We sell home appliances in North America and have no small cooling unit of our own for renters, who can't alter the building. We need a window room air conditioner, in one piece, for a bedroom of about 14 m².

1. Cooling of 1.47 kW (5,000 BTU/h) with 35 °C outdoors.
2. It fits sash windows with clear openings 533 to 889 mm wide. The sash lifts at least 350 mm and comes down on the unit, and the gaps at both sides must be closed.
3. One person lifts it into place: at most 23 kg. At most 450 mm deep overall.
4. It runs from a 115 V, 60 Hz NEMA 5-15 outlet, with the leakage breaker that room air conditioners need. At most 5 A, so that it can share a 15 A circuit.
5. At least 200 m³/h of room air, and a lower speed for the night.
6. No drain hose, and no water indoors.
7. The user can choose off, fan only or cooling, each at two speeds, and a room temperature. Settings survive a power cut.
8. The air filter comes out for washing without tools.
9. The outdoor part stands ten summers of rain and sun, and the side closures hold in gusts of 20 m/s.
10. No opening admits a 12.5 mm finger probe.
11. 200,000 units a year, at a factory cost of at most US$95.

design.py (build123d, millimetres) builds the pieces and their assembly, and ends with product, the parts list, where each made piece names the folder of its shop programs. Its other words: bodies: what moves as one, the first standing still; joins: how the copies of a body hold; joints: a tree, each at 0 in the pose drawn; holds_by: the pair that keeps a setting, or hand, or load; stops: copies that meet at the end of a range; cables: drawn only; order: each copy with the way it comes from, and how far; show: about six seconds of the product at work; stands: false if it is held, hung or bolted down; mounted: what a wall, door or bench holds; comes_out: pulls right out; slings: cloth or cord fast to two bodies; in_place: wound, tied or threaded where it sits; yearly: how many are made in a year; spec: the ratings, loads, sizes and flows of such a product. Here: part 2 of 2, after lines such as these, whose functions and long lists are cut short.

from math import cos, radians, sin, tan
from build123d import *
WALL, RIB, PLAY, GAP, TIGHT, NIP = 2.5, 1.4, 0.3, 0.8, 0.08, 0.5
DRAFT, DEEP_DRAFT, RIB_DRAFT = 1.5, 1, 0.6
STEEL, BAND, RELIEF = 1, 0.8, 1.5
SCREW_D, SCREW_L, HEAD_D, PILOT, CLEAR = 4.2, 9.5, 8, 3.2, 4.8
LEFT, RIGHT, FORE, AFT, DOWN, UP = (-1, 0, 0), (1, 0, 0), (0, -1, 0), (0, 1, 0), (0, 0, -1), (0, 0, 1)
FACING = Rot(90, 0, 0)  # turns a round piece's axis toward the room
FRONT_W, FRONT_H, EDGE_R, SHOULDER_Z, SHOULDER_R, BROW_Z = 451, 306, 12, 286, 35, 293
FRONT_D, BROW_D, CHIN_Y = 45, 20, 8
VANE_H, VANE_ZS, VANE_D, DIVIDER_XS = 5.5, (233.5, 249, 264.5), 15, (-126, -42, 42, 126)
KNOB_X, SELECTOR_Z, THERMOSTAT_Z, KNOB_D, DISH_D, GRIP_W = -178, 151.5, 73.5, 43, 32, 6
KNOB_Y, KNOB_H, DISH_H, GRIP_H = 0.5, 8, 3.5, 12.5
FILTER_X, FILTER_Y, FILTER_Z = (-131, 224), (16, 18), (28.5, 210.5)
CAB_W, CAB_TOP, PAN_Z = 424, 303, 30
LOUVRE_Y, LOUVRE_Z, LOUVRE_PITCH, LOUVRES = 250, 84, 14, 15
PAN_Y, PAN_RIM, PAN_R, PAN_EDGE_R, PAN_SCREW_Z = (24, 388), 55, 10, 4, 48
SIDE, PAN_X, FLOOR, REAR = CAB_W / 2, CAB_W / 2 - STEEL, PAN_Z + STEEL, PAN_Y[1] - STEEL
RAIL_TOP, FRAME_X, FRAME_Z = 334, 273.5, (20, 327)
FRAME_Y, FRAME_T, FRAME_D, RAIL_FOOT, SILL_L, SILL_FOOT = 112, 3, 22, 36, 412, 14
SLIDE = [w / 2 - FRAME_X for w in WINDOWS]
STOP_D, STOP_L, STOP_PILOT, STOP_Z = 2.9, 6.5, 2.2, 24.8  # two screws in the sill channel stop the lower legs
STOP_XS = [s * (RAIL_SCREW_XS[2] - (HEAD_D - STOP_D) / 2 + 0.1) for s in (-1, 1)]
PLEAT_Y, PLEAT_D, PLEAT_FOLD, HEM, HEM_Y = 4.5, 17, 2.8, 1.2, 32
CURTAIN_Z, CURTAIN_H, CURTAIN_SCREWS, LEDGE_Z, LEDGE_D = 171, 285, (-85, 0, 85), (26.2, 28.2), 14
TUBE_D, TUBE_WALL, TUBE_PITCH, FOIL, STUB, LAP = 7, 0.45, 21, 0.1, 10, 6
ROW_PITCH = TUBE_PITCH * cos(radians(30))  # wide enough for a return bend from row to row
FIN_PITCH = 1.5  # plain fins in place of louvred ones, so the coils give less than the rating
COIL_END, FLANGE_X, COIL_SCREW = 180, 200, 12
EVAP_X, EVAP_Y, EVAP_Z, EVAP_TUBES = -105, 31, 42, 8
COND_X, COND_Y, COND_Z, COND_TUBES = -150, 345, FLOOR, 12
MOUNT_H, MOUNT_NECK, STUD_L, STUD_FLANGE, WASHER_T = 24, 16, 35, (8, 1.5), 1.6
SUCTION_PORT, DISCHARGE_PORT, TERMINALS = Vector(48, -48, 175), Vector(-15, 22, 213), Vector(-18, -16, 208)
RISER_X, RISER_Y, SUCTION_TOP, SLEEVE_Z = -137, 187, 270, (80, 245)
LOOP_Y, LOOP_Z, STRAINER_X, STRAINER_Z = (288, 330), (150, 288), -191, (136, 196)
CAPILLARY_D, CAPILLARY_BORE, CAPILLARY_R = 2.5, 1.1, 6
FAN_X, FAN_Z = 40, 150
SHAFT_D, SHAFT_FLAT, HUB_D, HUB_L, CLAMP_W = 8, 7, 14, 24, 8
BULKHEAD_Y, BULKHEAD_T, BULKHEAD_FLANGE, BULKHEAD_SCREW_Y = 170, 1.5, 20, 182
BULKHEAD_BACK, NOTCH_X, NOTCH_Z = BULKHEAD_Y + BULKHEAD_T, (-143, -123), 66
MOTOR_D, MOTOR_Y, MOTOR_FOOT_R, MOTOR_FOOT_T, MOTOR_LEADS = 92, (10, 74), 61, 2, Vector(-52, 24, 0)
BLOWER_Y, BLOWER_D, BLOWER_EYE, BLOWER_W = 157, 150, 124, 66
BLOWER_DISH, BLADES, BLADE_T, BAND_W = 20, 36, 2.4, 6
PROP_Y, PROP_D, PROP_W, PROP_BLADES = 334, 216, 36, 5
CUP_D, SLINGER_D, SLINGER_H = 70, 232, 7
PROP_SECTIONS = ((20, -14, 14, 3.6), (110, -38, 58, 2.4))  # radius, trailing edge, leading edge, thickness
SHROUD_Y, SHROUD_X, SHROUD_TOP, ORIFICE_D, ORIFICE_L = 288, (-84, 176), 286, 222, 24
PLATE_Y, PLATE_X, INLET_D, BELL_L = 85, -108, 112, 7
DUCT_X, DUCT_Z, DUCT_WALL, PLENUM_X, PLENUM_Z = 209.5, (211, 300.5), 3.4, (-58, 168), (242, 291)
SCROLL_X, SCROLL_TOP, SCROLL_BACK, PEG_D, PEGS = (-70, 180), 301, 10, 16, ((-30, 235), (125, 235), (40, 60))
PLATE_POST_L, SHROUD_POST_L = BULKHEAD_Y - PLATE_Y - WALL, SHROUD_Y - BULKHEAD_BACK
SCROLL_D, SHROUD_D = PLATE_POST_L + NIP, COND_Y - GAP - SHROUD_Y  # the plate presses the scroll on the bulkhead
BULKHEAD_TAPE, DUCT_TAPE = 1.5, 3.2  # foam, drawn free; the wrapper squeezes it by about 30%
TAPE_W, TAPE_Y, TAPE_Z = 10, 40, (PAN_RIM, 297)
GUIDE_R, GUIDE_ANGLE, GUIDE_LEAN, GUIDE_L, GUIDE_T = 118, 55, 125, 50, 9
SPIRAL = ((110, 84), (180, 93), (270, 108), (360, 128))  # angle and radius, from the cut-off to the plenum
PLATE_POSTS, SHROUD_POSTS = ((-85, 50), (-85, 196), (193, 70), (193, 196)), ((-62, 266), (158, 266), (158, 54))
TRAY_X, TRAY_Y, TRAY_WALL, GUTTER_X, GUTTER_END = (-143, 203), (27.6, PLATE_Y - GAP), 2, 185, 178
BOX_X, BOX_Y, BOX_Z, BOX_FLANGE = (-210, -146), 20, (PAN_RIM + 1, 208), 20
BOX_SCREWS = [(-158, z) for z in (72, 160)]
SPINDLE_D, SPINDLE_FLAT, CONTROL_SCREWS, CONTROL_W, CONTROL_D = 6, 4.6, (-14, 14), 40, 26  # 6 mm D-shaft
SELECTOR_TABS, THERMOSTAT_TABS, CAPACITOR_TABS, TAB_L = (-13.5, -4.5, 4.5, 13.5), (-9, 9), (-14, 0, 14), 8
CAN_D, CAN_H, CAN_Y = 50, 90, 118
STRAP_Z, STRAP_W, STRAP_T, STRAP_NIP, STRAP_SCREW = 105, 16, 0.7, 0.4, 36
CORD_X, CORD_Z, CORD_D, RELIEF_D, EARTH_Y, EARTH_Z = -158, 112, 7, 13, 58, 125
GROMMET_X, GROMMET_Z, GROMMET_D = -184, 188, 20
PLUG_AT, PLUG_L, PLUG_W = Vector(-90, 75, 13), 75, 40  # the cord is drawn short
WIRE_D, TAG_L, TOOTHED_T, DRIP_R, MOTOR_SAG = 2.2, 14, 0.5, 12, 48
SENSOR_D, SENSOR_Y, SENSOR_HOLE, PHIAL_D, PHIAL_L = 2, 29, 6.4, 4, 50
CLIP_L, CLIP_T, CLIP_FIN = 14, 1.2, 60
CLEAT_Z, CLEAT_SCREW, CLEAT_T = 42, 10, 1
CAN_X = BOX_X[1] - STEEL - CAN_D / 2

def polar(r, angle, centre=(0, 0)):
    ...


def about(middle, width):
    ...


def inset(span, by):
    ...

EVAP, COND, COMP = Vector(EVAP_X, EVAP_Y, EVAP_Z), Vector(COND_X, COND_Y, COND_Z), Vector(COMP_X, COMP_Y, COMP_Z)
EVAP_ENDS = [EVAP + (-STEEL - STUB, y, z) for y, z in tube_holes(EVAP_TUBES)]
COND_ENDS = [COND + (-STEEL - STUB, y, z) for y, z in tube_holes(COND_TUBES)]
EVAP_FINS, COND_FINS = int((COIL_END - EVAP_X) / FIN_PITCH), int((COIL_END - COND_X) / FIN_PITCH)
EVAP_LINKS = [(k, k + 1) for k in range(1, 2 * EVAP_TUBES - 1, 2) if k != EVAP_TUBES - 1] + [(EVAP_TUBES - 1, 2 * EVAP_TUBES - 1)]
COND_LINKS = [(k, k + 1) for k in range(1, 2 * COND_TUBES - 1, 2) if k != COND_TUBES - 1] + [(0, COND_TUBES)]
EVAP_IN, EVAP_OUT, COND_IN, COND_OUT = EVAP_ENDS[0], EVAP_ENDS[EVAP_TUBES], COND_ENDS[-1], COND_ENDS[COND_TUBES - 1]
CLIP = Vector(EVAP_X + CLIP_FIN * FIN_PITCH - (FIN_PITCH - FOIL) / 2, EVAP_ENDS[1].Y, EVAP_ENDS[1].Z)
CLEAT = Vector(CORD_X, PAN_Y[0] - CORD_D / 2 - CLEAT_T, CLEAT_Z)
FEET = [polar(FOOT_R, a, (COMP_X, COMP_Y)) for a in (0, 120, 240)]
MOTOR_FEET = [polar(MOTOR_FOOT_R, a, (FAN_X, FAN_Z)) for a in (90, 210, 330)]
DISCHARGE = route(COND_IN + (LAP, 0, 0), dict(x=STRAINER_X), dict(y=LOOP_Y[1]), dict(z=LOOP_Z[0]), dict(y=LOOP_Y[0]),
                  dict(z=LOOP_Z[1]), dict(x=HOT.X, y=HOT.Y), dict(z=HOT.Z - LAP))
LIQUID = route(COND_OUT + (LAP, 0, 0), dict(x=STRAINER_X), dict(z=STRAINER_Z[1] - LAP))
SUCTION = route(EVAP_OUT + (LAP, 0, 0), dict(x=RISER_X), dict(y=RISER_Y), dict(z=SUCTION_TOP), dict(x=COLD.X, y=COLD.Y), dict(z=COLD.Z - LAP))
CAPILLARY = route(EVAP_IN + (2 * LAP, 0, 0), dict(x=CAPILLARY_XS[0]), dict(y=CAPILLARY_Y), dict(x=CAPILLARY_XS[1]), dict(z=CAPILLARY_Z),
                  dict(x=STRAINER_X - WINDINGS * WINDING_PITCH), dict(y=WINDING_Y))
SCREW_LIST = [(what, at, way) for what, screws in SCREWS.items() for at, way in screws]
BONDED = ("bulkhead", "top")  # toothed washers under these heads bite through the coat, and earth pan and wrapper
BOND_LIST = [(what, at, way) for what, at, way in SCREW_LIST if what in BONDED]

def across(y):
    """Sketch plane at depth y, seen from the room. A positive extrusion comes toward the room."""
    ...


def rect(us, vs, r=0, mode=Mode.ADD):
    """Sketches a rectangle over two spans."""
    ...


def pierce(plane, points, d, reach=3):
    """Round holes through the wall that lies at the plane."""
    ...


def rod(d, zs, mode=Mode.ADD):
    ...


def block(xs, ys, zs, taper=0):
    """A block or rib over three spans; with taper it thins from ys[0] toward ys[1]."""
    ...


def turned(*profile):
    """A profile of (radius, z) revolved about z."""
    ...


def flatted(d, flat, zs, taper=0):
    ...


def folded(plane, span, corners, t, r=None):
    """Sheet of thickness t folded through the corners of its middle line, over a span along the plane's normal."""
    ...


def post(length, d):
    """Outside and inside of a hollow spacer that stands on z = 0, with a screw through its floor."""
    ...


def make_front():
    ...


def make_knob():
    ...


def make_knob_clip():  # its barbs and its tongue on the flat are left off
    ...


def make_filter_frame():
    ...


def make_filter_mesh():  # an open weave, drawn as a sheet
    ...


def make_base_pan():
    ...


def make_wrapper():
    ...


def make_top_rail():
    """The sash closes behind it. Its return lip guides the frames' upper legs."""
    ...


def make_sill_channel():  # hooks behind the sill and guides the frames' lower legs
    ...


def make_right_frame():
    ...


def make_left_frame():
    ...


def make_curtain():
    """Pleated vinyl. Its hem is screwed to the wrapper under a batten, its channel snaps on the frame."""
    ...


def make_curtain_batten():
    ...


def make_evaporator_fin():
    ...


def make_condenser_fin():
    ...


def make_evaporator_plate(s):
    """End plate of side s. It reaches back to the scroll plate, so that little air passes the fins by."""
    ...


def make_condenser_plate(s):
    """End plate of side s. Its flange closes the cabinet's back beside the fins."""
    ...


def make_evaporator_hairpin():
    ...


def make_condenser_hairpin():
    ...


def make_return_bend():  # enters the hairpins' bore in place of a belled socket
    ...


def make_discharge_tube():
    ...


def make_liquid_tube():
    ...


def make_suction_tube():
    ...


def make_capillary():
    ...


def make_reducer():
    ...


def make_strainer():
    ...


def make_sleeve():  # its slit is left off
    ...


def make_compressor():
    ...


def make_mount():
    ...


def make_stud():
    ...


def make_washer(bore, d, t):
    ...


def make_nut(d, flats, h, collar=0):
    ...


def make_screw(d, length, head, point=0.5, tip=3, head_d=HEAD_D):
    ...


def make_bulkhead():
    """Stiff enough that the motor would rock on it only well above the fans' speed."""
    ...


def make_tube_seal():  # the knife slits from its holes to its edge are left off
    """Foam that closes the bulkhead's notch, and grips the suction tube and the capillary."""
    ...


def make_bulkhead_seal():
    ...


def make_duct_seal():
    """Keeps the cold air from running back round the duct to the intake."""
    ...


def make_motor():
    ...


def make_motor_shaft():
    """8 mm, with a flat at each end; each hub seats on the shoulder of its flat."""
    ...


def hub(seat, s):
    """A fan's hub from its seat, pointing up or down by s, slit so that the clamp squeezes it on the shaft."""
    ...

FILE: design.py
def make_hub_clamp():  # as it sits, sprung open on the hub; its crossed ends are drawn closed
    with BuildPart() as clamp:
        with BuildSketch():
            Circle(HUB_D / 2 + BAND)
            with PolarLocations(HUB_D / 2 + 3, 2, -30, 120):
                Rectangle(6, BAND)
            Circle(HUB_D / 2, mode=Mode.SUBTRACT)
        extrude(amount=CLAMP_W)
    return clamp.part

def blower_back():
    """(radius, z) along the wheel's dished back, and up the blade tips to the band."""
    r = BLOWER_D / 2
    return [(0, BLOWER_DISH), (HUB_D, BLOWER_DISH), (0.6 * r, 0), (r, 0), (r + 0.6, BLOWER_W - BAND_W)]


def make_blower():
    """Forward-curved wheel, turning anticlockwise as seen from the room: about 225 m3/h at 1,500 rpm."""
    r, eye, back, band = BLOWER_D / 2, BLOWER_EYE / 2, blower_back(), BLOWER_W - BAND_W
    with BuildPart() as blade:
        with BuildSketch(Plane.XY.offset(1)):
            with BuildLine(mode=Mode.PRIVATE):
                camber = ThreePointArc((eye + 1, 0), ((eye + r) / 2, -0.5), (r + 1, 6))
            SlotArc(camber, BLADE_T)
        extrude(amount=BLOWER_W - 2, taper=RIB_DRAFT)
    with BuildPart() as wheel:
        add(turned(*back[:3], (r + 3, 0), (r + 3, WALL), *[(x and x + 0.7, z + WALL) for x, z in back[2::-1]]))
        hub(BLOWER_DISH, 1)
        with PolarLocations(0, BLADES):
            add(blade.part)
        add(turned((r + 0.7, band - 1), (r + 3.2, band - 1), (r + 3.1, BLOWER_W), (r + 0.8, BLOWER_W)))
        add(turned(*back[3:], (r + 4, band), (r + 4, -1), (r, -1)), mode=Mode.SUBTRACT)
    return wheel.part


def prop_blade(shadow=False):
    """A cambered, twisted blade; or its shadow, the room between its middle surface and the hub's face."""
    with BuildPart() as blade:
        for r, trail, lead, t in PROP_SECTIONS:
            camber = [(trail - shadow, 3 - shadow / 2), ((trail + lead) / 2, PROP_W / 2 + 3), (lead + shadow, PROP_W - 3 + shadow / 4)]
            with BuildSketch(Plane.YZ.offset(r)):
                with BuildLine():
                    low = ThreePointArc([(y, z - (0 if shadow else t / 2)) for y, z in camber])
                    high = Line((trail - 2, PROP_W), (lead + 1.2, PROP_W)) if shadow else ThreePointArc([(y, z + t / 2) for y, z in camber])
                    Line(low @ 0, high @ 0)
                    Line(low @ 1, high @ 1)
                make_face()
        loft()
        rod(PROP_D, (0, PROP_W + 1), Mode.INTERSECT)
        root = CUP_D / 2 - (0.7 if shadow else 2)
        add(turned((0, 0), (root, 0), (root - 0.4, PROP_W + 1), (0, PROP_W + 1)), mode=Mode.SUBTRACT)
    return blade.part


def make_propeller():
    """Turns with the blower and pushes air rearward; its ring throws the condensate on the condenser."""
    cup, tip, ring = CUP_D / 2, PROP_D / 2, SLINGER_D / 2
    blade, shadow = prop_blade(), prop_blade(shadow=True)
    with BuildPart() as propeller:
        add(turned((cup - 3, 0), (cup - 0.4, 0), (cup, PROP_W), (0, PROP_W), (0, PROP_W - WALL), (cup - 3.4, PROP_W - WALL)))
        with PolarLocations(0, PROP_BLADES):
            add(shadow, mode=Mode.SUBTRACT)  # before each blade the cup's draft is turned round
            add(blade)
        add(turned((tip, SLINGER_H - 3), (ring - 2.2, SLINGER_H - 3), (ring - 2, 0), (ring - 0.2, 0), (ring, SLINGER_H), (tip, SLINGER_H)))
        hub(PROP_W, -1)
    return propeller.part


def shroud_body(wall):
    """The hood from orifice to condenser, less a wall; the pan is its floor."""
    depth = SHROUD_D
    with BuildPart() as body:
        with BuildSketch():
            Polygon((SHROUD_X[0], 0), (SHROUD_X[1], 0), (2 * COIL_END - SHROUD_X[1] + 4, 2 * depth), (2 * COND_X - SHROUD_X[0] - 6, 2 * depth), align=None)
            offset(amount=-wall)
        extrude(amount=CAB_TOP)
        add(block(about(0, CAB_W), (depth, -1), (FLOOR - wall, SHROUD_TOP - wall), DEEP_DRAFT), mode=Mode.INTERSECT)
    return body.part


def orifice(wall):
    r = ORIFICE_D / 2 + wall
    return FACING * turned((0, -ORIFICE_L), (r, -ORIFICE_L), (r + 0.5, -6), (r + 3, 0), (0, 0))


def make_shroud():
    outside, inside = post(SHROUD_POST_L, 26)
    collar, throat = orifice(2), orifice(0)
    with BuildPart() as shroud:
        add(shroud_body(0))
        add(shroud_body(WALL), mode=Mode.SUBTRACT)
        # The roof runs on over the condenser's fins, so that its warm air isn't drawn back to the fan
        add(block(inset((COND_X, COIL_END), GAP), (SHROUD_D, REAR - GAP - SHROUD_Y), (SHROUD_TOP - WALL, SHROUD_TOP), RIB_DRAFT))
        with Locations((FAN_X, 0, FAN_Z)):
            add(collar)
            add(throat, mode=Mode.SUBTRACT)
        with Locations([Plane((x, -SHROUD_POST_L, z), z_dir=AFT) for x, z in SHROUD_POSTS]):
            add(outside)
            add(inside, mode=Mode.SUBTRACT)
    return shroud.part


def make_scroll():
    """Bead foam: a spiral that opens into the plenum, where a vane spreads the air."""
    depth, axis = SCROLL_D, (FAN_X, FAN_Z)
    spiral = [polar(r, angle, axis) for angle, r in SPIRAL]
    with BuildPart() as scroll:
        with BuildSketch(across(0)):
            rect(SCROLL_X, (FLOOR, SCROLL_TOP), 6)
        extrude(amount=-depth, taper=DEEP_DRAFT)
        with BuildSketch(across(0)) as passage:
            with BuildLine():
                wall = Line((PLENUM_X[1], PLENUM_Z[1]), spiral[-1])
                for point in spiral[-2::-1]:
                    wall = TangentArc(wall @ 1, point, tangent=wall % 1)
                tongue = JernArc(wall @ 1, wall % 1, 5, 150)
                Polyline(tongue @ 1, (PLENUM_X[0], PLENUM_Z[0]), (PLENUM_X[0], PLENUM_Z[1]), (PLENUM_X[1], PLENUM_Z[1]))
            make_face()
            fillet(passage.vertices().group_by(Axis.Y)[-1], 15)
            with Locations(polar(GUIDE_R, GUIDE_ANGLE, axis)):
                SlotOverall(GUIDE_L, GUIDE_T, rotation=GUIDE_LEAN, mode=Mode.SUBTRACT)
        extrude(amount=SCROLL_BACK - depth, taper=DEEP_DRAFT, mode=Mode.SUBTRACT)
        with BuildSketch(across(depth)), Locations(*PEGS):
            Circle(PEG_D / 2)
        extrude(amount=-4, taper=5)
        for places, d, deep in (([axis], 12, SCROLL_BACK), ([*MOTOR_FEET, *SHROUD_POSTS], 7, 6.8)):  # room for the shaft and the screws' tips
            with BuildSketch(across(depth)), Locations(places):
                Circle(d / 2)
            extrude(amount=deep, taper=DRAFT, mode=Mode.SUBTRACT)
    return scroll.part


def make_scroll_plate():
    """Covers the scroll: a bell-mouthed inlet below, the discharge duct above, four spacers to the bulkhead."""
    outside, inside = post(PLATE_POST_L, 22)
    r, duct = INLET_D / 2, about(0, 2 * DUCT_X)
    bell = FACING * turned((r, -BELL_L), (r + 2, -BELL_L), (r + 3, -4), (r + 6, -WALL), (r + 6, 0), (r + 4, 0), (r + 1, -2.5))
    with BuildPart() as plate:
        with BuildSketch(across(0)):
            rect(duct, DUCT_Z, 2)
            rect((PLATE_X, PAN_X - 2 * STEEL), (EVAP_Z, PLENUM_Z[0]))
            rect((PLATE_X, GUTTER_X - 1), (FLOOR, PLENUM_Z[0]))
            rect(PLENUM_X, PLENUM_Z, 15, Mode.SUBTRACT)
        extrude(amount=-WALL)
        pierce(across(0), [(FAN_X, FAN_Z)], INLET_D + 10)
        with Locations((FAN_X, 0, FAN_Z)):
            add(bell)
        with BuildSketch(across(0)):
            rect(duct, DUCT_Z, 2)
            rect(inset(duct, DUCT_WALL), inset(DUCT_Z, DUCT_WALL), 1, Mode.SUBTRACT)
        extrude(amount=PLATE_Y - PAN_Y[0], taper=DEEP_DRAFT)
        with Locations([Plane((x, BULKHEAD_Y - PLATE_Y, z), z_dir=FORE) for x, z in PLATE_POSTS]):
            add(outside)
            add(inside, mode=Mode.SUBTRACT)
    return plate.part


def tray_body(wall):
    """The tray and its gutter, less a wall; the gutter's end stays open."""
    with BuildPart() as body:
        with BuildSketch(Plane.XY.offset(EVAP_Z - FLOOR)):
            rect(inset(TRAY_X, wall), inset(TRAY_Y, wall), 5 - wall)
            rect(inset((GUTTER_X, TRAY_X[1]), wall), (TRAY_Y[0] + 10, GUTTER_END + wall))
        extrude(amount=FLOOR + wall - EVAP_Z, taper=DRAFT)
    return body.part


def make_drain_tray():
    with BuildPart() as tray:
        add(tray_body(0))
        add(tray_body(TRAY_WALL), mode=Mode.SUBTRACT)
    return tray.part

# ---- Electrics

def make_control_box():
    """Open on the left, where the wrapper and the front's cheek cover it; the bulkhead is its back."""
    x, ys, zs = BOX_X[1] - STEEL / 2, inset((BOX_Y, BULKHEAD_Y), STEEL / 2), inset(BOX_Z, STEEL / 2)
    knobs = [(KNOB_X, SELECTOR_Z), (KNOB_X, THERMOSTAT_Z)]
    with BuildPart() as box:
        add(folded(Plane.XY, inset(zs, 2), [(BOX_X[0], ys[0]), (x, ys[0]), (x, ys[1]), (x - BOX_FLANGE, ys[1])], STEEL))
        add(folded(Plane.ZX, inset(ys, 2), [(zs[0], BOX_X[0]), (zs[0], x), (zs[1], x), (zs[1], BOX_X[0])], STEEL))
        pierce(across(BOX_Y), knobs, 10)
        pierce(across(BOX_Y), [(at + side, z) for at, z in knobs for side in CONTROL_SCREWS], 4.5)
        pierce(across(BOX_Y), [(CORD_X, CORD_Z)], RELIEF_D)
        pierce(across(BULKHEAD_Y), BOX_SCREWS, PILOT)
        pierce(Plane.YZ.offset(x), [(y, STRAP_Z) for y in about(CAN_Y, 2 * STRAP_SCREW)], PILOT)
        pierce(Plane.YZ.offset(x), [(EARTH_Y, EARTH_Z)], 4.5)
        pierce(Plane.YZ.offset(x), [(SENSOR_Y, THERMOSTAT_Z)], SENSOR_HOLE)
    return box.part


def tabs(xs, z):
    """Push-on tabs, 6.35 x 0.8."""
    with Locations([(x, 0, z) for x in xs]):
        Box(0.8, 6.35, 2 * TAB_L)

def make_control(height, tab_xs):
    with BuildPart() as control:
        with BuildSketch():
            RectangleRounded(CONTROL_W, height, 3)
        extrude(amount=-CONTROL_D)
        tabs(tab_xs, -CONTROL_D)
        pierce(Plane.XY, [(x, 0) for x in CONTROL_SCREWS], 4, 8)
        pierce(Plane.XY, [(0, 0)], SPINDLE_D + 0.1, 15)
    return control.part


def make_spindle():
    with BuildPart() as spindle:
        add(flatted(SPINDLE_D, SPINDLE_FLAT, (0, BOX_Y + STEEL)))
        rod(SPINDLE_D, (-15, 4))
    return spindle.part


def make_capacitor():
    with BuildPart() as can:
        rod(CAN_D, (0, CAN_H))
        fillet(can.edges().filter_by(GeomType.CIRCLE), 2)
        tabs(CAPACITOR_TABS, CAN_H)
    return can.part


def make_strap():
    """Bent closer than the can, so that its two screws draw it tight."""
    r, foot = (CAN_D + STRAP_T) / 2 - STRAP_NIP, (CAN_D - STRAP_T) / 2
    with BuildPart() as strap:
        with BuildSketch():
            with BuildLine():
                FilletPolyline((foot, STRAP_SCREW + 7), (foot, r), (0, r), radius=7 * STRAP_T)
                CenterArc((0, 0), r, 90, 180)
                FilletPolyline((0, -r), (foot, -r), (foot, -STRAP_SCREW - 7), radius=7 * STRAP_T)
            trace(line_width=STRAP_T)
        extrude(amount=STRAP_W / 2, both=True)
        pierce(Plane.YZ.offset(foot), [(-STRAP_SCREW, 0), (STRAP_SCREW, 0)], CLEAR)
    return strap.part


def make_sensor_clip():
    """Slips between two fins and snaps on a collar; the thermostat's phial snaps into its nose, in the incoming air."""
    with BuildPart() as clip:
        with BuildSketch(Plane.YZ):
            SlotCenterPoint((-CLIP_L / 2, 0), (0, 0), TUBE_D + 3)
            Circle(TUBE_D / 2 + FOIL, mode=Mode.SUBTRACT)
            Polygon((-5, -1.5), (1.7, -3.1), (6, -4.5), (6, 4.5), (1.7, 3.1), (-5, 1.5), align=None, mode=Mode.SUBTRACT)
            with Locations((-CLIP_L, 0)):
                Polygon((6, 1), (-1, 1.7), (-6, 3), (-6, -3), (-1, -1.7), (6, -1), align=None, mode=Mode.SUBTRACT)
        extrude(amount=CLIP_T / 2, both=True)
        pierce(Plane.YZ, [(-CLIP_L, 0)], PHIAL_D)
    return clip.part


def make_earth_tag():
    with BuildPart() as tag:
        with BuildSketch():
            Circle(HEAD_D / 2)
            rect(about(0, 4), (-TAG_L, 0))
        extrude(amount=BAND)
        pierce(Plane.XY, [(0, 0)], 4.3)
    return tag.part


def make_phial():
    with BuildPart() as phial:
        Cylinder(PHIAL_D / 2, PHIAL_L, rotation=(0, 90, 0))
        chamfer(phial.edges().filter_by(GeomType.CIRCLE), (PHIAL_D - SENSOR_D) / 2)
    return phial.part


def make_cord_clamp():  # its two leaves are drawn as one
    r = CORD_D / 2 + CLEAT_T
    with BuildPart() as clamp:
        with BuildSketch():
            Circle(r)
            rect((0, CLEAT_SCREW + 5), (r - 2 * CLEAT_T, r))
            Circle(CORD_D / 2, mode=Mode.SUBTRACT)
        extrude(amount=5, both=True)
        pierce(across(r), [(CLEAT_SCREW, 0)], CLEAR)
    return clamp.part


def make_bushing(d, bore, barb, t=STEEL):  # the strain relief's wedge, which kinks the cord, is left off
    r = d / 2
    return turned((bore / 2, -4), (r, -4), (r + barb, -t), (r, -t), (r, 0), (r + 2, 0), (r + 2, 2.5), (bore / 2, 2.5))


def make_plug():
    """NEMA 5-15P: blades 6.35 x 1.5 at 12.7, and a 4.75 earth pin. Its leakage breaker has a test and a reset button."""
    with BuildPart() as plug:
        with BuildSketch(Plane.YZ):
            RectangleRounded(PLUG_W, 2 * PLUG_AT.Z, 6)
        extrude(amount=PLUG_L)
        add([block(about(x, 10), about(0, 14), (0, PLUG_AT.Z + 1)) for x in about(PLUG_L / 2, 16)])
        add([block((PLUG_L, PLUG_L + 16), about(y, 1.5), about(-5, 6.35)) for y in about(0, 12.7)])
        with Locations(Plane((PLUG_L, 0, 6.9), z_dir=RIGHT)):
            rod(4.75, (0, 21))
    return plug.part


def links(ends, pairs):
    return [Pos(ends[a] + (LAP, 0, 0)) * Rot(0 if b == a + 1 else -60, 0, 0) for a, b in pairs]


if __name__ == "__main__":
    knob, curtain, spindle, clamp, return_bend = make_knob(), make_curtain(), make_spindle(), make_hub_clamp(), make_return_bend()
    evap_fin, cond_fin, evap_pin, cond_pin = make_evaporator_fin(), make_condenser_fin(), make_evaporator_hairpin(), make_condenser_hairpin()
    stud, mount, washer, nut = make_stud(), make_mount(), make_washer(6.4, 18, WASHER_T), make_nut(6, 10, 5.2, 1.8)
    toothed, earth = make_washer(4.3, 8, TOOTHED_T), Pos(BOX_X[1] - STEEL, EARTH_Y, EARTH_Z) * Rot(0, -90, 0)
    screw, control_screw = make_screw(SCREW_D, SCREW_L, 3.5, 3.4, 0.8), make_screw(4, 6, 3.1)
    stop_screw = make_screw(STOP_D, STOP_L, 2.4, 2.3, 0.6, 5.5)
    selector_at, thermostat_at = (Pos(KNOB_X, BOX_Y + STEEL, z) * FACING for z in (SELECTOR_Z, THERMOSTAT_Z))
    assembly = Compound(children=[
        Pos(0, 0, PAN_Z) * make_base_pan(),  # Base pan-1
        Pos(0, 0, 0) * make_wrapper(),  # Wrapper-1
        Pos(0, 0, 0) * make_front(),  # Front-1
        *[Pos(KNOB_X, KNOB_Y, z) * FACING * knob for z in (SELECTOR_Z, THERMOSTAT_Z)],  # Knob
        *[Pos(KNOB_X, KNOB_Y, z) * FACING * make_knob_clip() for z in (SELECTOR_Z, THERMOSTAT_Z)],  # Knob clip
        Pos(0, FILTER_Y[0], 0) * make_filter_frame(),  # Filter frame-1
        Pos(0, FILTER_Y[1], 0) * make_filter_mesh(),  # Filter mesh-1
        Pos(0, FRAME_Y, CAB_TOP) * make_top_rail(),  # Top rail-1
        Pos(0, FRAME_Y, PAN_Z) * make_sill_channel(),  # Sill channel-1
        Pos(0, FRAME_Y, 0) * make_left_frame(),  # Left frame-1
        Pos(0, FRAME_Y, 0) * make_right_frame(),  # Right frame-1
        Pos(-SIDE, FRAME_Y, CURTAIN_Z) * Rot(0, 180, 0) * curtain,  # Curtain-1
        Pos(SIDE, FRAME_Y, CURTAIN_Z) * curtain,  # Curtain-2
        *[Pos(s * (SIDE + HEM + STEEL / 2), FRAME_Y + HEM_Y, CURTAIN_Z) * make_curtain_batten() for s in (-1, 1)],  # Curtain batten
        Pos(0, 0, FLOOR) * make_drain_tray(),  # Drain tray-1
        Pos(EVAP) * make_evaporator_plate(-1),  # Left evaporator plate-1
        Pos(COIL_END, EVAP_Y, EVAP_Z) * make_evaporator_plate(1),  # Right evaporator plate-1
        *[Pos(EVAP + (k * FIN_PITCH, 0, 0)) * evap_fin for k in range(EVAP_FINS)],  # Evaporator fin
        *[Pos(end) * evap_pin for end in EVAP_ENDS[::2]],  # Evaporator hairpin
        Pos(COND) * make_condenser_plate(-1),  # Left condenser plate-1
        Pos(COIL_END, COND_Y, COND_Z) * make_condenser_plate(1),  # Right condenser plate-1
        *[Pos(COND + (k * FIN_PITCH, 0, 0)) * cond_fin for k in range(COND_FINS)],  # Condenser fin
        *[Pos(end) * cond_pin for end in COND_ENDS[::2]],  # Condenser hairpin
        *[place * return_bend for place in links(EVAP_ENDS, EVAP_LINKS) + links(COND_ENDS, COND_LINKS)],  # Return bend
        Pos(COMP) * make_compressor(),  # Compressor-1
        *[Pos(x, y, FLOOR) * stud for x, y in FEET],  # Stud
        *[Pos(x, y, FLOOR) * mount for x, y in FEET],  # Compressor grommet
        *[Pos(x, y, FLOOR + MOUNT_H) * washer for x, y in FEET],  # Washer
        *[Pos(x, y, FLOOR + MOUNT_H + WASHER_T) * nut for x, y in FEET],  # Nut
        Pos(DISCHARGE[0]) * make_discharge_tube(),  # Discharge tube-1
        Pos(LIQUID[0]) * make_liquid_tube(),  # Liquid tube-1
        Pos(STRAINER_X, COND_OUT.Y, STRAINER_Z[0]) * make_strainer(),  # Strainer-1
        Pos(CAPILLARY[0]) * make_capillary(),  # Capillary-1
        Pos(EVAP_IN) * Rot(0, -90, 0) * make_reducer(),  # Reducer-1
        Pos(SUCTION[0]) * make_suction_tube(),  # Suction tube-1
        Pos(RISER_X, RISER_Y, SLEEVE_Z[0]) * make_sleeve(),  # Suction sleeve-1
        Pos(0, BULKHEAD_Y, 0) * make_bulkhead(),  # Bulkhead-1
        Pos(0, BULKHEAD_Y, 0) * make_tube_seal(),  # Tube seal-1
        *[Pos(s * (PAN_X - STEEL + BULKHEAD_TAPE / 2), BULKHEAD_SCREW_Y, 0) * make_bulkhead_seal() for s in (-1, 1)],  # Bulkhead seal
        Pos(FAN_X, BULKHEAD_BACK, FAN_Z) * make_motor(),  # Fan motor-1
        Pos(FAN_X, BULKHEAD_Y, FAN_Z) * FACING * make_motor_shaft(),  # Motor shaft-1
        Pos(FAN_X, BLOWER_Y, FAN_Z) * FACING * make_blower(),  # Blower wheel-1
        Pos(FAN_X, PROP_Y, FAN_Z) * FACING * make_propeller(),  # Propeller-1
        Pos(FAN_X, BLOWER_Y - BLOWER_DISH - HUB_L + CLAMP_W, FAN_Z) * FACING * clamp,  # Hub clamp-1
        Pos(FAN_X, PROP_Y - PROP_W + HUB_L, FAN_Z) * FACING * clamp,  # Hub clamp-2
        Pos(0, BULKHEAD_Y - SCROLL_D, 0) * make_scroll(),  # Scroll-1
        Pos(0, PLATE_Y, 0) * make_scroll_plate(),  # Scroll plate-1
        Pos(0, TAPE_Y, 0) * make_duct_seal(),  # Duct seal-1
        Pos(0, SHROUD_Y, 0) * make_shroud(),  # Shroud-1
        Pos(0, 0, 0) * make_control_box(),  # Control box-1
        selector_at * make_control(36, SELECTOR_TABS),  # Selector switch-1
        selector_at * spindle,  # Selector shaft-1
        thermostat_at * make_control(28, THERMOSTAT_TABS),  # Thermostat-1
        thermostat_at * spindle,  # Thermostat shaft-1
        *[Pos(KNOB_X + x, BOX_Y, z) * FACING * control_screw for z in (SELECTOR_Z, THERMOSTAT_Z) for x in CONTROL_SCREWS],  # Control screw
        Pos(CAN_X, CAN_Y, BOX_Z[0] + STEEL) * make_capacitor(),  # Capacitor-1
        Pos(CAN_X, CAN_Y, STRAP_Z) * make_strap(),  # Capacitor strap-1
        Pos(CLIP) * make_sensor_clip(),  # Sensor clip-1
        Pos(CLIP + (0, -CLIP_L, 0)) * make_phial(),  # Sensing phial-1
        Pos(CLEAT) * make_cord_clamp(),  # Cord clamp-1
        Pos(BOX_X[1], EARTH_Y, EARTH_Z) * Rot(0, 90, 0) * make_screw(4, 10, 3.1),  # Earth screw-1
        earth * Pos(0, 0, TOOTHED_T) * make_earth_tag(),  # Earth tag-1
        earth * Pos(0, 0, TOOTHED_T + BAND) * make_nut(4, 7, 3.2, 1.8),  # Earth nut-1
        *[place * toothed for place in [earth] + [Plane(at, z_dir=way).location for _, at, way in BOND_LIST]],  # Toothed washer
        Pos(BOX_X[1], SENSOR_Y, THERMOSTAT_Z) * Rot(0, 90, 0) * make_bushing(SENSOR_HOLE, 4.5, 0.4),  # Sensor bushing-1
        Pos(CORD_X, BOX_Y, CORD_Z) * FACING * make_bushing(RELIEF_D, CORD_D, 0.5),  # Strain relief-1
        Pos(GROMMET_X, BULKHEAD_Y, GROMMET_Z) * FACING * make_bushing(GROMMET_D, 14, 1.5, BULKHEAD_T),  # Wire grommet-1
        Pos(PLUG_AT) * make_plug(),  # Plug-1
        *[Plane((x, FRAME_Y + FRAME_D + PLAY + STEEL, STOP_Z), z_dir=AFT).location * stop_screw for x in STOP_XS],  # Stop screw
        *[Plane(at, z_dir=way).offset(TOOTHED_T * (what in BONDED)).location * screw for what, at, way in SCREW_LIST],  # Screw
    ])


def copies(name, count, first=1):
    return [f"{name}-{k}" for k in range(first, first + count)]


def put(names, way, travel):
    return {"put": [names] if isinstance(names, str) else names, "from": way, "travel": travel}


def screwed(what):
    return [put(f"{name}-{k}", way, 2 * SCREW_L) for name, first, places in (("Toothed washer", 2, BOND_LIST), ("Screw", 1, SCREW_LIST))
            for k, (fastens, _, way) in enumerate(places, first) if fastens == what]


def coil(name, fins, tubes, pairs, first_bend):
    """Steps and joins of a coil: the hairpins are expanded in fins and end plates, the return bends brazed."""
    plates, stack = [f"{hand} {name.lower()} plate-1" for hand in ("Left", "Right")], copies(f"{name} fin", fins)
    pins, bends = copies(f"{name} hairpin", tubes), copies("Return bend", len(pairs), first_bend)
    steps = [{"put": plates[:1]}, *[put(leaf, RIGHT, 2 * FIN_PITCH) for leaf in stack + plates[1:]], put(pins, RIGHT, 380), put(bends, LEFT, 20)]
    # Every hairpin is expanded in every fin
    return steps, ([[pin, plate, "crimp"] for pin in pins for plate in plates] + [[leaf, pins[0], "crimp"] for leaf in stack]
                   + [[bend, pins[end // 2], "solder"] for bend, pair in zip(bends, pairs) for end in pair])


def cable(finish, d, *stations):
    return {"d": d, "finish": finish, "through": [["chassis", list(Vector(at)), way] for at, way in stations]}

def harness():
    """Live: selector, then a speed tap of the motor, and thermostat, overload and compressor. Neutral: the capacitor's common tab."""
    back = BOX_Y + STEEL + CONTROL_D + TAB_L
    high, low, cool, live = (Vector(KNOB_X + x, back, SELECTOR_Z) for x in SELECTOR_TABS)
    switched, feed = (Vector(KNOB_X + x, back, THERMOSTAT_Z) for x in THERMOSTAT_TABS)
    fan, common, herm = (Vector(CAN_X + x, CAN_Y, BOX_Z[0] + STEEL + CAN_H + TAB_L) for x in CAPACITOR_TABS)
    entry, grommet = Vector(CORD_X, BOX_Y, CORD_Z), Vector(GROMMET_X, BULKHEAD_Y, GROMMET_Z)
    cores, motor, cap = entry + (0, 10, 0), MOTOR_LEADS + (FAN_X, BULKHEAD_BACK, FAN_Z), COMP + TERMINALS
    tag = Vector(BOX_X[1] - STEEL - TOOTHED_T - BAND, EARTH_Y - TAG_L, EARTH_Z)

    def wire(colour, *stations):
        return cable(f"{colour} plastic", WIRE_D, *stations)

    def to_motor(z):  # these leads hang clear of the screws' points, and rise to the motor
        return ((grommet + (2, -25, z), AFT), (grommet + (2, 2, z), AFT), (grommet + (14, 6.5, z), RIGHT),
                (grommet + (120, 6.5, z - MOTOR_SAG), RIGHT), (motor + (0, 0, z), RIGHT))

    def to_compressor(z):  # rain drips off a loop below the grommet
        out = grommet + (-3, 5, 0)
        return ((grommet + (-3, -60, z), AFT), (out + (0, 0, z), AFT), (out + (0, DRIP_R + z, -DRIP_R), DOWN),
                (out + (0, 2 * DRIP_R, z - 2 * DRIP_R), AFT), (out + (0, 3 * DRIP_R - z, -DRIP_R), UP),
                (cap + (-32, -23 - z, -25), UP), (cap + (0, -2 * z, 0), RIGHT))

    return [
        cable("light grey plastic", CORD_D, (PLUG_AT, LEFT), ((CORD_X, FRONT_D, PLUG_AT.Z), FORE), (CLEAT - (0, 0, 5), UP),
              (CLEAT + (0, 0, 5), UP), (CLEAT + (0, -5, 16), UP), (entry + (0, -11, -12), UP), (entry, AFT), (cores, AFT)),
        wire("black", (cores, AFT), (live + (6, 12, -15), UP), (live, FORE)),
        wire("white", (cores, AFT), (common + (12, -38, -15), UP), (common + (6, -15, 12), AFT), (common, DOWN)),
        wire("green", (cores, AFT), (tag, AFT)),
        wire("green", (tag, FORE), (tag + (-18, 0, -5), AFT), (tag + (-50, 40, 25), UP), *to_compressor(4.6)),
        wire("black", (high, AFT), *to_motor(3.6)), wire("red", (low, AFT), *to_motor(1.2)),
        wire("white", (common, UP), *to_motor(-1.2)), wire("brown", (fan, UP), *to_motor(-3.6)),
        wire("black", (cool, AFT), (feed + (0, 18, 40), DOWN), (feed, FORE)),
        wire("black", (switched, AFT), (switched + (-8, 22, 50), UP), *to_compressor(2.4)),
        wire("white", (common, UP), *to_compressor(0)[1:]), wire("red", (herm, UP), *to_compressor(-2.4)[1:]),
        # The thermostat's sensing tube, as a cable
        cable("copper", SENSOR_D, ((KNOB_X + CONTROL_W / 2, SENSOR_Y, THERMOSTAT_Z), RIGHT), ((BOX_X[1] + WALL, SENSOR_Y, THERMOSTAT_Z), RIGHT),
              ((FILTER_X[0], PAN_Y[0] - 1, THERMOSTAT_Z), RIGHT), ((EVAP_X, PAN_Y[0] - 1, THERMOSTAT_Z), RIGHT), (CLIP + (-PHIAL_L / 2, -CLIP_L, 0), RIGHT)),
    ]


def made(name, material, finish, **more):
    return {name: {"folder": name.lower().replace(" ", "_"), "material": material, "finish": finish, **more}}


EVAP_STEPS, EVAP_JOINS = coil("Evaporator", EVAP_FINS, EVAP_TUBES, EVAP_LINKS, 1)
COND_STEPS, COND_JOINS = coil("Condenser", COND_FINS, COND_TUBES, COND_LINKS, 1 + len(EVAP_LINKS))
RAIL_SCREWS = [step["put"][0] for step in screwed("rail")]
GALVANISED, SPRING_STRIP, PAINT, WHITE = "galvanised steel DX51D", "stainless spring steel 301", "white paint", "white plastic"
MOTOR = "two-speed fan motor 115 V 65 W, 1500 and 1220 rpm, double shaft 8 mm, enclosed, thermally protected"
SELECTOR = "rotary selector switch 125 V 15 A, five positions with detent"
THERMOSTAT = "capillary thermostat 125 V 15 A, 16 to 32 C, friction spindle"
CONTROL_THREADS = [{"male": False, "d": 4, "pitch": 0.7, "from": [x, 0, 0], "to": [x, 0, -8]} for x in CONTROL_SCREWS]

product = {
    "name": "Window room air conditioner",
    "yearly": 200000,
    "pieces": {
        **made("Base pan", GALVANISED, PAINT), **made("Wrapper", GALVANISED, PAINT),
        **made("Top rail", GALVANISED, PAINT), **made("Sill channel", GALVANISED, PAINT),
        **made("Front", "ABS V0", WHITE), **made("Knob", "ABS", WHITE),
        **made("Filter frame", "PP", "black plastic"), **made("Filter mesh", "fabric", "black fabric"),
        **made("Left frame", "ASA", WHITE), **made("Right frame", "ASA", WHITE), **made("Curtain batten", GALVANISED, PAINT),
        **made("Curtain", "TPE", WHITE),
        **made("Drain tray", "HIPS", WHITE), **made("Scroll plate", "HIPS", "black plastic"),
        **made("Scroll", "foam", "black plastic"),
        **made("Blower wheel", "ABS", WHITE), **made("Propeller", "PP-GF30", "black plastic"), **made("Shroud", "PP", "black plastic"),
        **made("Bulkhead", GALVANISED, "zinc steel"), **made("Tube seal", "foam", "dark grey plastic"),
        **made("Control box", GALVANISED, "zinc steel"), **made("Capacitor strap", SPRING_STRIP, "steel", flexible=True),
        **made("Sensor clip", "PP", "black plastic"),
        **made("Left evaporator plate", GALVANISED, "zinc steel"), **made("Right evaporator plate", GALVANISED, "zinc steel"),
        **made("Left condenser plate", GALVANISED, "zinc steel"), **made("Right condenser plate", GALVANISED, "zinc steel"),
        **made("Evaporator fin", "aluminium 3003-H14", "aluminium"), **made("Condenser fin", "aluminium 3003-H14", "aluminium"),
        **made("Evaporator hairpin", "copper", "copper"), **made("Condenser hairpin", "copper", "copper"), **made("Return bend", "copper", "copper"),
        **made("Discharge tube", "copper", "copper"), **made("Liquid tube", "copper", "copper"),
        **made("Suction tube", "copper", "copper"), **made("Capillary", "copper", "copper"),
        "Compressor": {"bought": "rotary compressor R-410A 115 V 440 W for 1470 W of cooling, with accumulator and overload protector",
                       "material": "steel", "finish": "black paint", "grams": 7000},
        "Strainer": {"bought": "spun copper strainer 16 x 60", "material": "copper", "finish": "copper"},
        "Reducer": {"bought": "copper capillary reducer 6 x 2.6", "material": "copper", "finish": "copper"},
        "Suction sleeve": {"bought": "foam pipe insulation 8 x 4", "material": "foam", "finish": "black rubber"},
        "Compressor grommet": {"bought": "compressor mounting grommet", "material": "rubber EPDM", "finish": "black rubber"},
        "Stud": {"bought": "flanged, shouldered weld stud M6 x 35", "material": "mild steel S235", "finish": PAINT,
                 "threads": [{"male": True, "d": 6, "pitch": 1, "from": [0, 0, MOUNT_H], "to": [0, 0, STUD_L]}]},
        "Washer": {"bought": "large washer 6.4 x 18 x 1.6", "material": "steel", "finish": "zinc steel"},
        "Nut": {"bought": "ISO7040 M6"},
        "Fan motor": {"bought": MOTOR, "material": "steel", "finish": "zinc steel", "grams": 1800},
        "Motor shaft": {"bought": MOTOR, "material": "steel", "finish": "steel"},
        "Hub clamp": {"bought": "spring band clip 14", "material": "spring steel", "finish": "zinc steel"},
        "Selector switch": {"bought": SELECTOR, "material": "bakelite", "finish": "black plastic", "grams": 45, "threads": CONTROL_THREADS},
        "Selector shaft": {"bought": SELECTOR, "material": "brass", "finish": "brass"},
        "Thermostat": {"bought": THERMOSTAT, "material": "steel", "finish": "zinc steel", "grams": 70, "threads": CONTROL_THREADS},
        "Thermostat shaft": {"bought": THERMOSTAT, "material": "brass", "finish": "brass"},
        "Capacitor": {"bought": "dual run capacitor 35 + 5 uF 250 V, protected", "material": "aluminium", "finish": "aluminium", "grams": 190},
        "Knob clip": {"bought": "barbed spring clip for a knob on a 6 mm D-shaft", "material": "spring steel", "finish": "blackened steel"},
        "Sensor bushing": {"bought": "snap bushing 6.4 x 4.5", "material": "PA6", "finish": "black plastic"},
        "Earth tag": {"bought": "crimp ring terminal M4", "material": "copper", "finish": "zinc steel"},
        "Toothed washer": {"bought": "toothed lock washer DIN 6798 A 4.3", "material": "spring steel", "finish": "zinc steel"},  # drawn flat
        "Bulkhead seal": {"bought": f"self-adhesive foam tape {TAPE_W} x {BULKHEAD_TAPE}", "material": "foam", "finish": "black rubber"},
        "Duct seal": {"bought": f"self-adhesive foam tape {TAPE_W} x {DUCT_TAPE}", "material": "foam", "finish": "black rubber"},
        "Strain relief": {"bought": "snap-in strain relief cord clamp for 7 mm cord", "material": "PA6", "finish": "black plastic"},
        "Cord clamp": {"bought": "nylon P-clip cord clamp 7", "material": "PA6", "finish": "black plastic"},
        "Sensing phial": {"bought": "sensing phial 4 x 50 on its copper tube", "material": "copper", "finish": "copper"},  # part of the thermostat
        "Wire grommet": {"bought": "rubber grommet 20 x 14", "material": "rubber EPDM", "finish": "black rubber"},
        "Plug": {"bought": "mains plug NEMA 5-15P 125 V 15 A with LCDI breaker, on its cord", "material": "PVC", "finish": "light grey plastic"},
        "Control screw": {"bought": "ISO7045 M4x6"},
        "Earth screw": {"bought": "ISO7045 M4x10"},
        "Earth nut": {"bought": "ISO10511 M4"},
        "Screw": {"bought": f"TAPPING {SCREW_D}x{SCREW_L}"},
        "Stop screw": {"bought": f"TAPPING {STOP_D}x{STOP_L}"},
    },
    "bodies": {
        "chassis": ["Base pan-1"],
        "fans": ["Motor shaft-1", "Blower wheel-1", "Propeller-1", "Hub clamp-1", "Hub clamp-2"],
        "mode knob": ["Selector shaft-1", "Knob-1", "Knob clip-1"],
        "temperature knob": ["Thermostat shaft-1", "Knob-2", "Knob clip-2"],
        "left frame": ["Left frame-1"],
        "right frame": ["Right frame-1"],
        "filter": ["Filter frame-1", "Filter mesh-1"],
    },
    "joins": [
        # Spot and projection welds
        ["Sill channel-1", "Base pan-1", "weld"], *[[s, "Base pan-1", "weld"] for s in copies("Stud", 3)],
        # Coils and tubing; wherever solder stands, the lap is brazed
        *EVAP_JOINS, *COND_JOINS,
        ["Compressor-1", "Discharge tube-1", "solder"], ["Discharge tube-1", f"Condenser hairpin-{COND_TUBES}", "solder"],
        [f"Condenser hairpin-{COND_TUBES // 2}", "Liquid tube-1", "solder"], ["Liquid tube-1", "Strainer-1", "solder"],
        ["Strainer-1", "Capillary-1", "solder"], ["Capillary-1", "Reducer-1", "solder"], ["Reducer-1", "Evaporator hairpin-1", "solder"],
        [f"Evaporator hairpin-{EVAP_TUBES // 2 + 1}", "Suction tube-1", "solder"], ["Suction tube-1", "Compressor-1", "solder"],
        ["Filter mesh-1", "Filter frame-1", "weld"],  # ultrasonic, polypropylene to polypropylene
        ["Curtain-1", "Left frame-1", "snap"], ["Curtain-2", "Right frame-1", "snap"],
        ["Suction sleeve-1", "Suction tube-1", "glue"], ["Tube seal-1", "Bulkhead-1", "glue"], ["Duct seal-1", "Scroll plate-1", "glue"],
        *[[s, "Bulkhead-1", "glue"] for s in copies("Bulkhead seal", 2)],
        ["Blower wheel-1", "Motor shaft-1", "press"], ["Hub clamp-1", "Blower wheel-1", "clamp"],
        ["Propeller-1", "Motor shaft-1", "press"], ["Hub clamp-2", "Propeller-1", "clamp"],
        ["Knob clip-1", "Knob-1", "press"], ["Knob clip-1", "Selector shaft-1", "clamp"],
        ["Knob clip-2", "Knob-2", "press"], ["Knob clip-2", "Thermostat shaft-1", "clamp"],
        ["Capacitor strap-1", "Capacitor-1", "clamp"], ["Strain relief-1", "Control box-1", "snap"], ["Front-1", "Wrapper-1", "snap"],
        ["Sensor clip-1", f"Evaporator fin-{CLIP_FIN}", "snap"], ["Sensor clip-1", "Evaporator hairpin-1", "snap"],  # over a collar and its tube
        ["Sensing phial-1", "Sensor clip-1", "snap"], ["Sensor bushing-1", "Control box-1", "snap"],
    ],
    "joints": [
        {"name": "fan", "type": "hinge", "on": "chassis", "moves": "fans", "at": [FAN_X, BULKHEAD_Y + sum(MOTOR_Y) / 2, FAN_Z], "axis": FORE},
        {"name": "mode", "type": "hinge", "on": "chassis", "moves": "mode knob", "at": [KNOB_X, BOX_Y, SELECTOR_Z], "axis": AFT,
         "range": [-90, 90], "holds_by": ["Selector switch-1", "Selector shaft-1"]},
        {"name": "temperature", "type": "hinge", "on": "chassis", "moves": "temperature knob", "at": [KNOB_X, BOX_Y, THERMOSTAT_Z], "axis": AFT,
         "range": [-135, 135], "holds_by": ["Thermostat-1", "Thermostat shaft-1"]},
        # The installer's screws through the eyes keep the frames set; like the window they are left out
        {"name": "left curtain", "type": "slide", "on": "chassis", "moves": "left frame", "at": [-SIDE, FRAME_Y, CURTAIN_Z], "axis": LEFT, "range": SLIDE},
        {"name": "right curtain", "type": "slide", "on": "chassis", "moves": "right frame", "at": [SIDE, FRAME_Y, CURTAIN_Z], "axis": RIGHT, "range": SLIDE},
        {"name": "filter", "type": "slide", "on": "chassis", "moves": "filter", "at": [SIDE, FILTER_Y[0], sum(FILTER_Z) / 2], "axis": RIGHT,
         "range": [0, FRONT_W / 2 - FILTER_X[0]], "comes_out": True},
    ],
    "stops": [
        *[{"joint": "left curtain", "at": at, "between": ["Left frame-1", head]} for at, head in zip(SLIDE, RAIL_SCREWS[1::-1])],
        *[{"joint": "right curtain", "at": at, "between": ["Right frame-1", head]} for at, head in zip(SLIDE, RAIL_SCREWS[1:])],
        {"joint": "left curtain", "at": SLIDE[1], "between": ["Left frame-1", "Stop screw-1"]},
        {"joint": "right curtain", "at": SLIDE[1], "between": ["Right frame-1", "Stop screw-2"]},
        {"joint": "filter", "at": 0, "between": ["Filter frame-1", "Front-1"]},
    ],
    "slings": [["Curtain-1", "chassis", "left frame"], ["Curtain-2", "chassis", "right frame"]],  # pleats that unfold
    "cables": harness(),
    "order": [
        {"put": ["Base pan-1"]}, put("Sill channel-1", DOWN, 15), put(copies("Stud", 3), UP, 40),
        {"group": "compressor", "steps": [{"put": ["Compressor-1"]}, put(copies("Compressor grommet", 3), DOWN, 20)]},
        put("@compressor", UP, 60), put(copies("Washer", 3), UP, 20), put(copies("Nut", 3), UP, 20), put("Drain tray-1", UP, 40),
        {"group": "evaporator", "steps": [*EVAP_STEPS, put("Suction tube-1", LEFT, 20), put("Reducer-1", LEFT, 20), put("Capillary-1", LEFT, 30)]},
        put("@evaporator", UP, 260), *screwed("evaporator"),
        {"group": "condenser", "steps": [*COND_STEPS, put("Liquid tube-1", LEFT, 20), put("Strainer-1", DOWN, 20), put("Discharge tube-1", LEFT, 20)]},
        put("@condenser", UP, 260), *screwed("condenser"), {"put": ["Suction sleeve-1"], "in_place": "opened"},
        {"group": "controls", "steps": [
            {"put": ["Control box-1"]}, put(["Selector switch-1", "Selector shaft-1"], AFT, 30), put(["Thermostat-1", "Thermostat shaft-1"], AFT, 30),
            put(copies("Control screw", 4), FORE, 30), put("Sensor bushing-1", RIGHT, 20), put("Earth screw-1", RIGHT, 20),
            put("Toothed washer-1", LEFT, 70), put("Earth tag-1", LEFT, 70), put("Earth nut-1", LEFT, 70),
            put("Capacitor-1", LEFT, 70), put("Capacitor strap-1", LEFT, 70), *screwed("strap")]},
        {"group": "air system", "steps": [
            {"put": ["Bulkhead-1"]}, put("Wire grommet-1", FORE, 20), put("Bulkhead seal-1", LEFT, 20), put("Bulkhead seal-2", RIGHT, 20),
            put(["Fan motor-1", "Motor shaft-1"], AFT, 80), *screwed("motor"),
            put("Scroll-1", FORE, 80), put("Blower wheel-1", FORE, 80), put("Hub clamp-1", FORE, 40), put("Scroll plate-1", FORE, 100), *screwed("plate"),
            put("Shroud-1", AFT, 160), *screwed("shroud"), put("Propeller-1", AFT, 60), put("Hub clamp-2", AFT, 40),
            put("Duct seal-1", UP, 100), put("@controls", FORE, 160), *screwed("box")]},
        put("@air system", UP, 280), *screwed("bulkhead"), {"put": ["Tube seal-1"], "in_place": "opened"},
        put("Sensor clip-1", FORE, 20), put("Sensing phial-1", FORE, 20),
        put("Plug-1", LEFT, 250), put("Strain relief-1", FORE, 20), put("Cord clamp-1", FORE, 20), *screwed("cord"),
        put("Wrapper-1", UP, 280), *screwed("wrapper"), *screwed("top"), put("Front-1", FORE, 70), *screwed("front"),
        {"group": "mode knob", "steps": [{"put": ["Knob-1"]}, put("Knob clip-1", AFT, 20)]}, put("@mode knob", FORE, 30),
        {"group": "temperature knob", "steps": [{"put": ["Knob-2"]}, put("Knob clip-2", AFT, 20)]}, put("@temperature knob", FORE, 30),
        {"group": "filter", "steps": [{"put": ["Filter frame-1"]}, put("Filter mesh-1", AFT, 20)]}, put("@filter", RIGHT, 370), put("Top rail-1", UP, 20),
        {"group": "left curtain", "steps": [{"put": ["Left frame-1"]}, put("Curtain-1", AFT, 30)]}, put("@left curtain", LEFT, 220),
        {"group": "right curtain", "steps": [{"put": ["Right frame-1"]}, put("Curtain-2", AFT, 30)]}, put("@right curtain", RIGHT, 220),
        *screwed("rail"), put(copies("Stop screw", 2), AFT, 20), put(copies("Curtain batten", 2), AFT, 20), *screwed("curtains"),
    ],
    "show": [
        {"move": {"left curtain": 110, "right curtain": 110}, "seconds": 1.3},
        {"move": {"filter": 200}, "seconds": 0.7},
        {"move": {"filter": 0}, "seconds": 0.7},
        {"move": {"mode": 45, "temperature": 100}, "seconds": 1.2},
        {"move": {"fan": 1440}, "seconds": 2.5, "steady": True},
    ],
    "stands": False,
    "mounted": ["Sill channel-1", "Top rail-1"],  # on the sill, and against the sash
    "spec": {
        "volts": 115, "watts": 505, "size": [2 * FRAME_X, 400, RAIL_TOP], "grams": 20900,
        "flows": [
            {"of": "refrigerant", "bar": 38, "in": list(DISCHARGE[-1] + UP), "out": list(SUCTION[-1] + UP), "bore": CAPILLARY_BORE},
            {"of": "air", "in": [0, VANE_D / 2, FAN_Z], "out": [0, VANE_D / 2, sum(VANE_ZS[:2]) / 2]},
            {"of": "air", "in": [COIL_END, LOUVRE_Y, FAN_Z], "out": [FAN_X, COND_Y + 2 * ROW_PITCH + 1, FAN_Z]},
        ],
    },
}
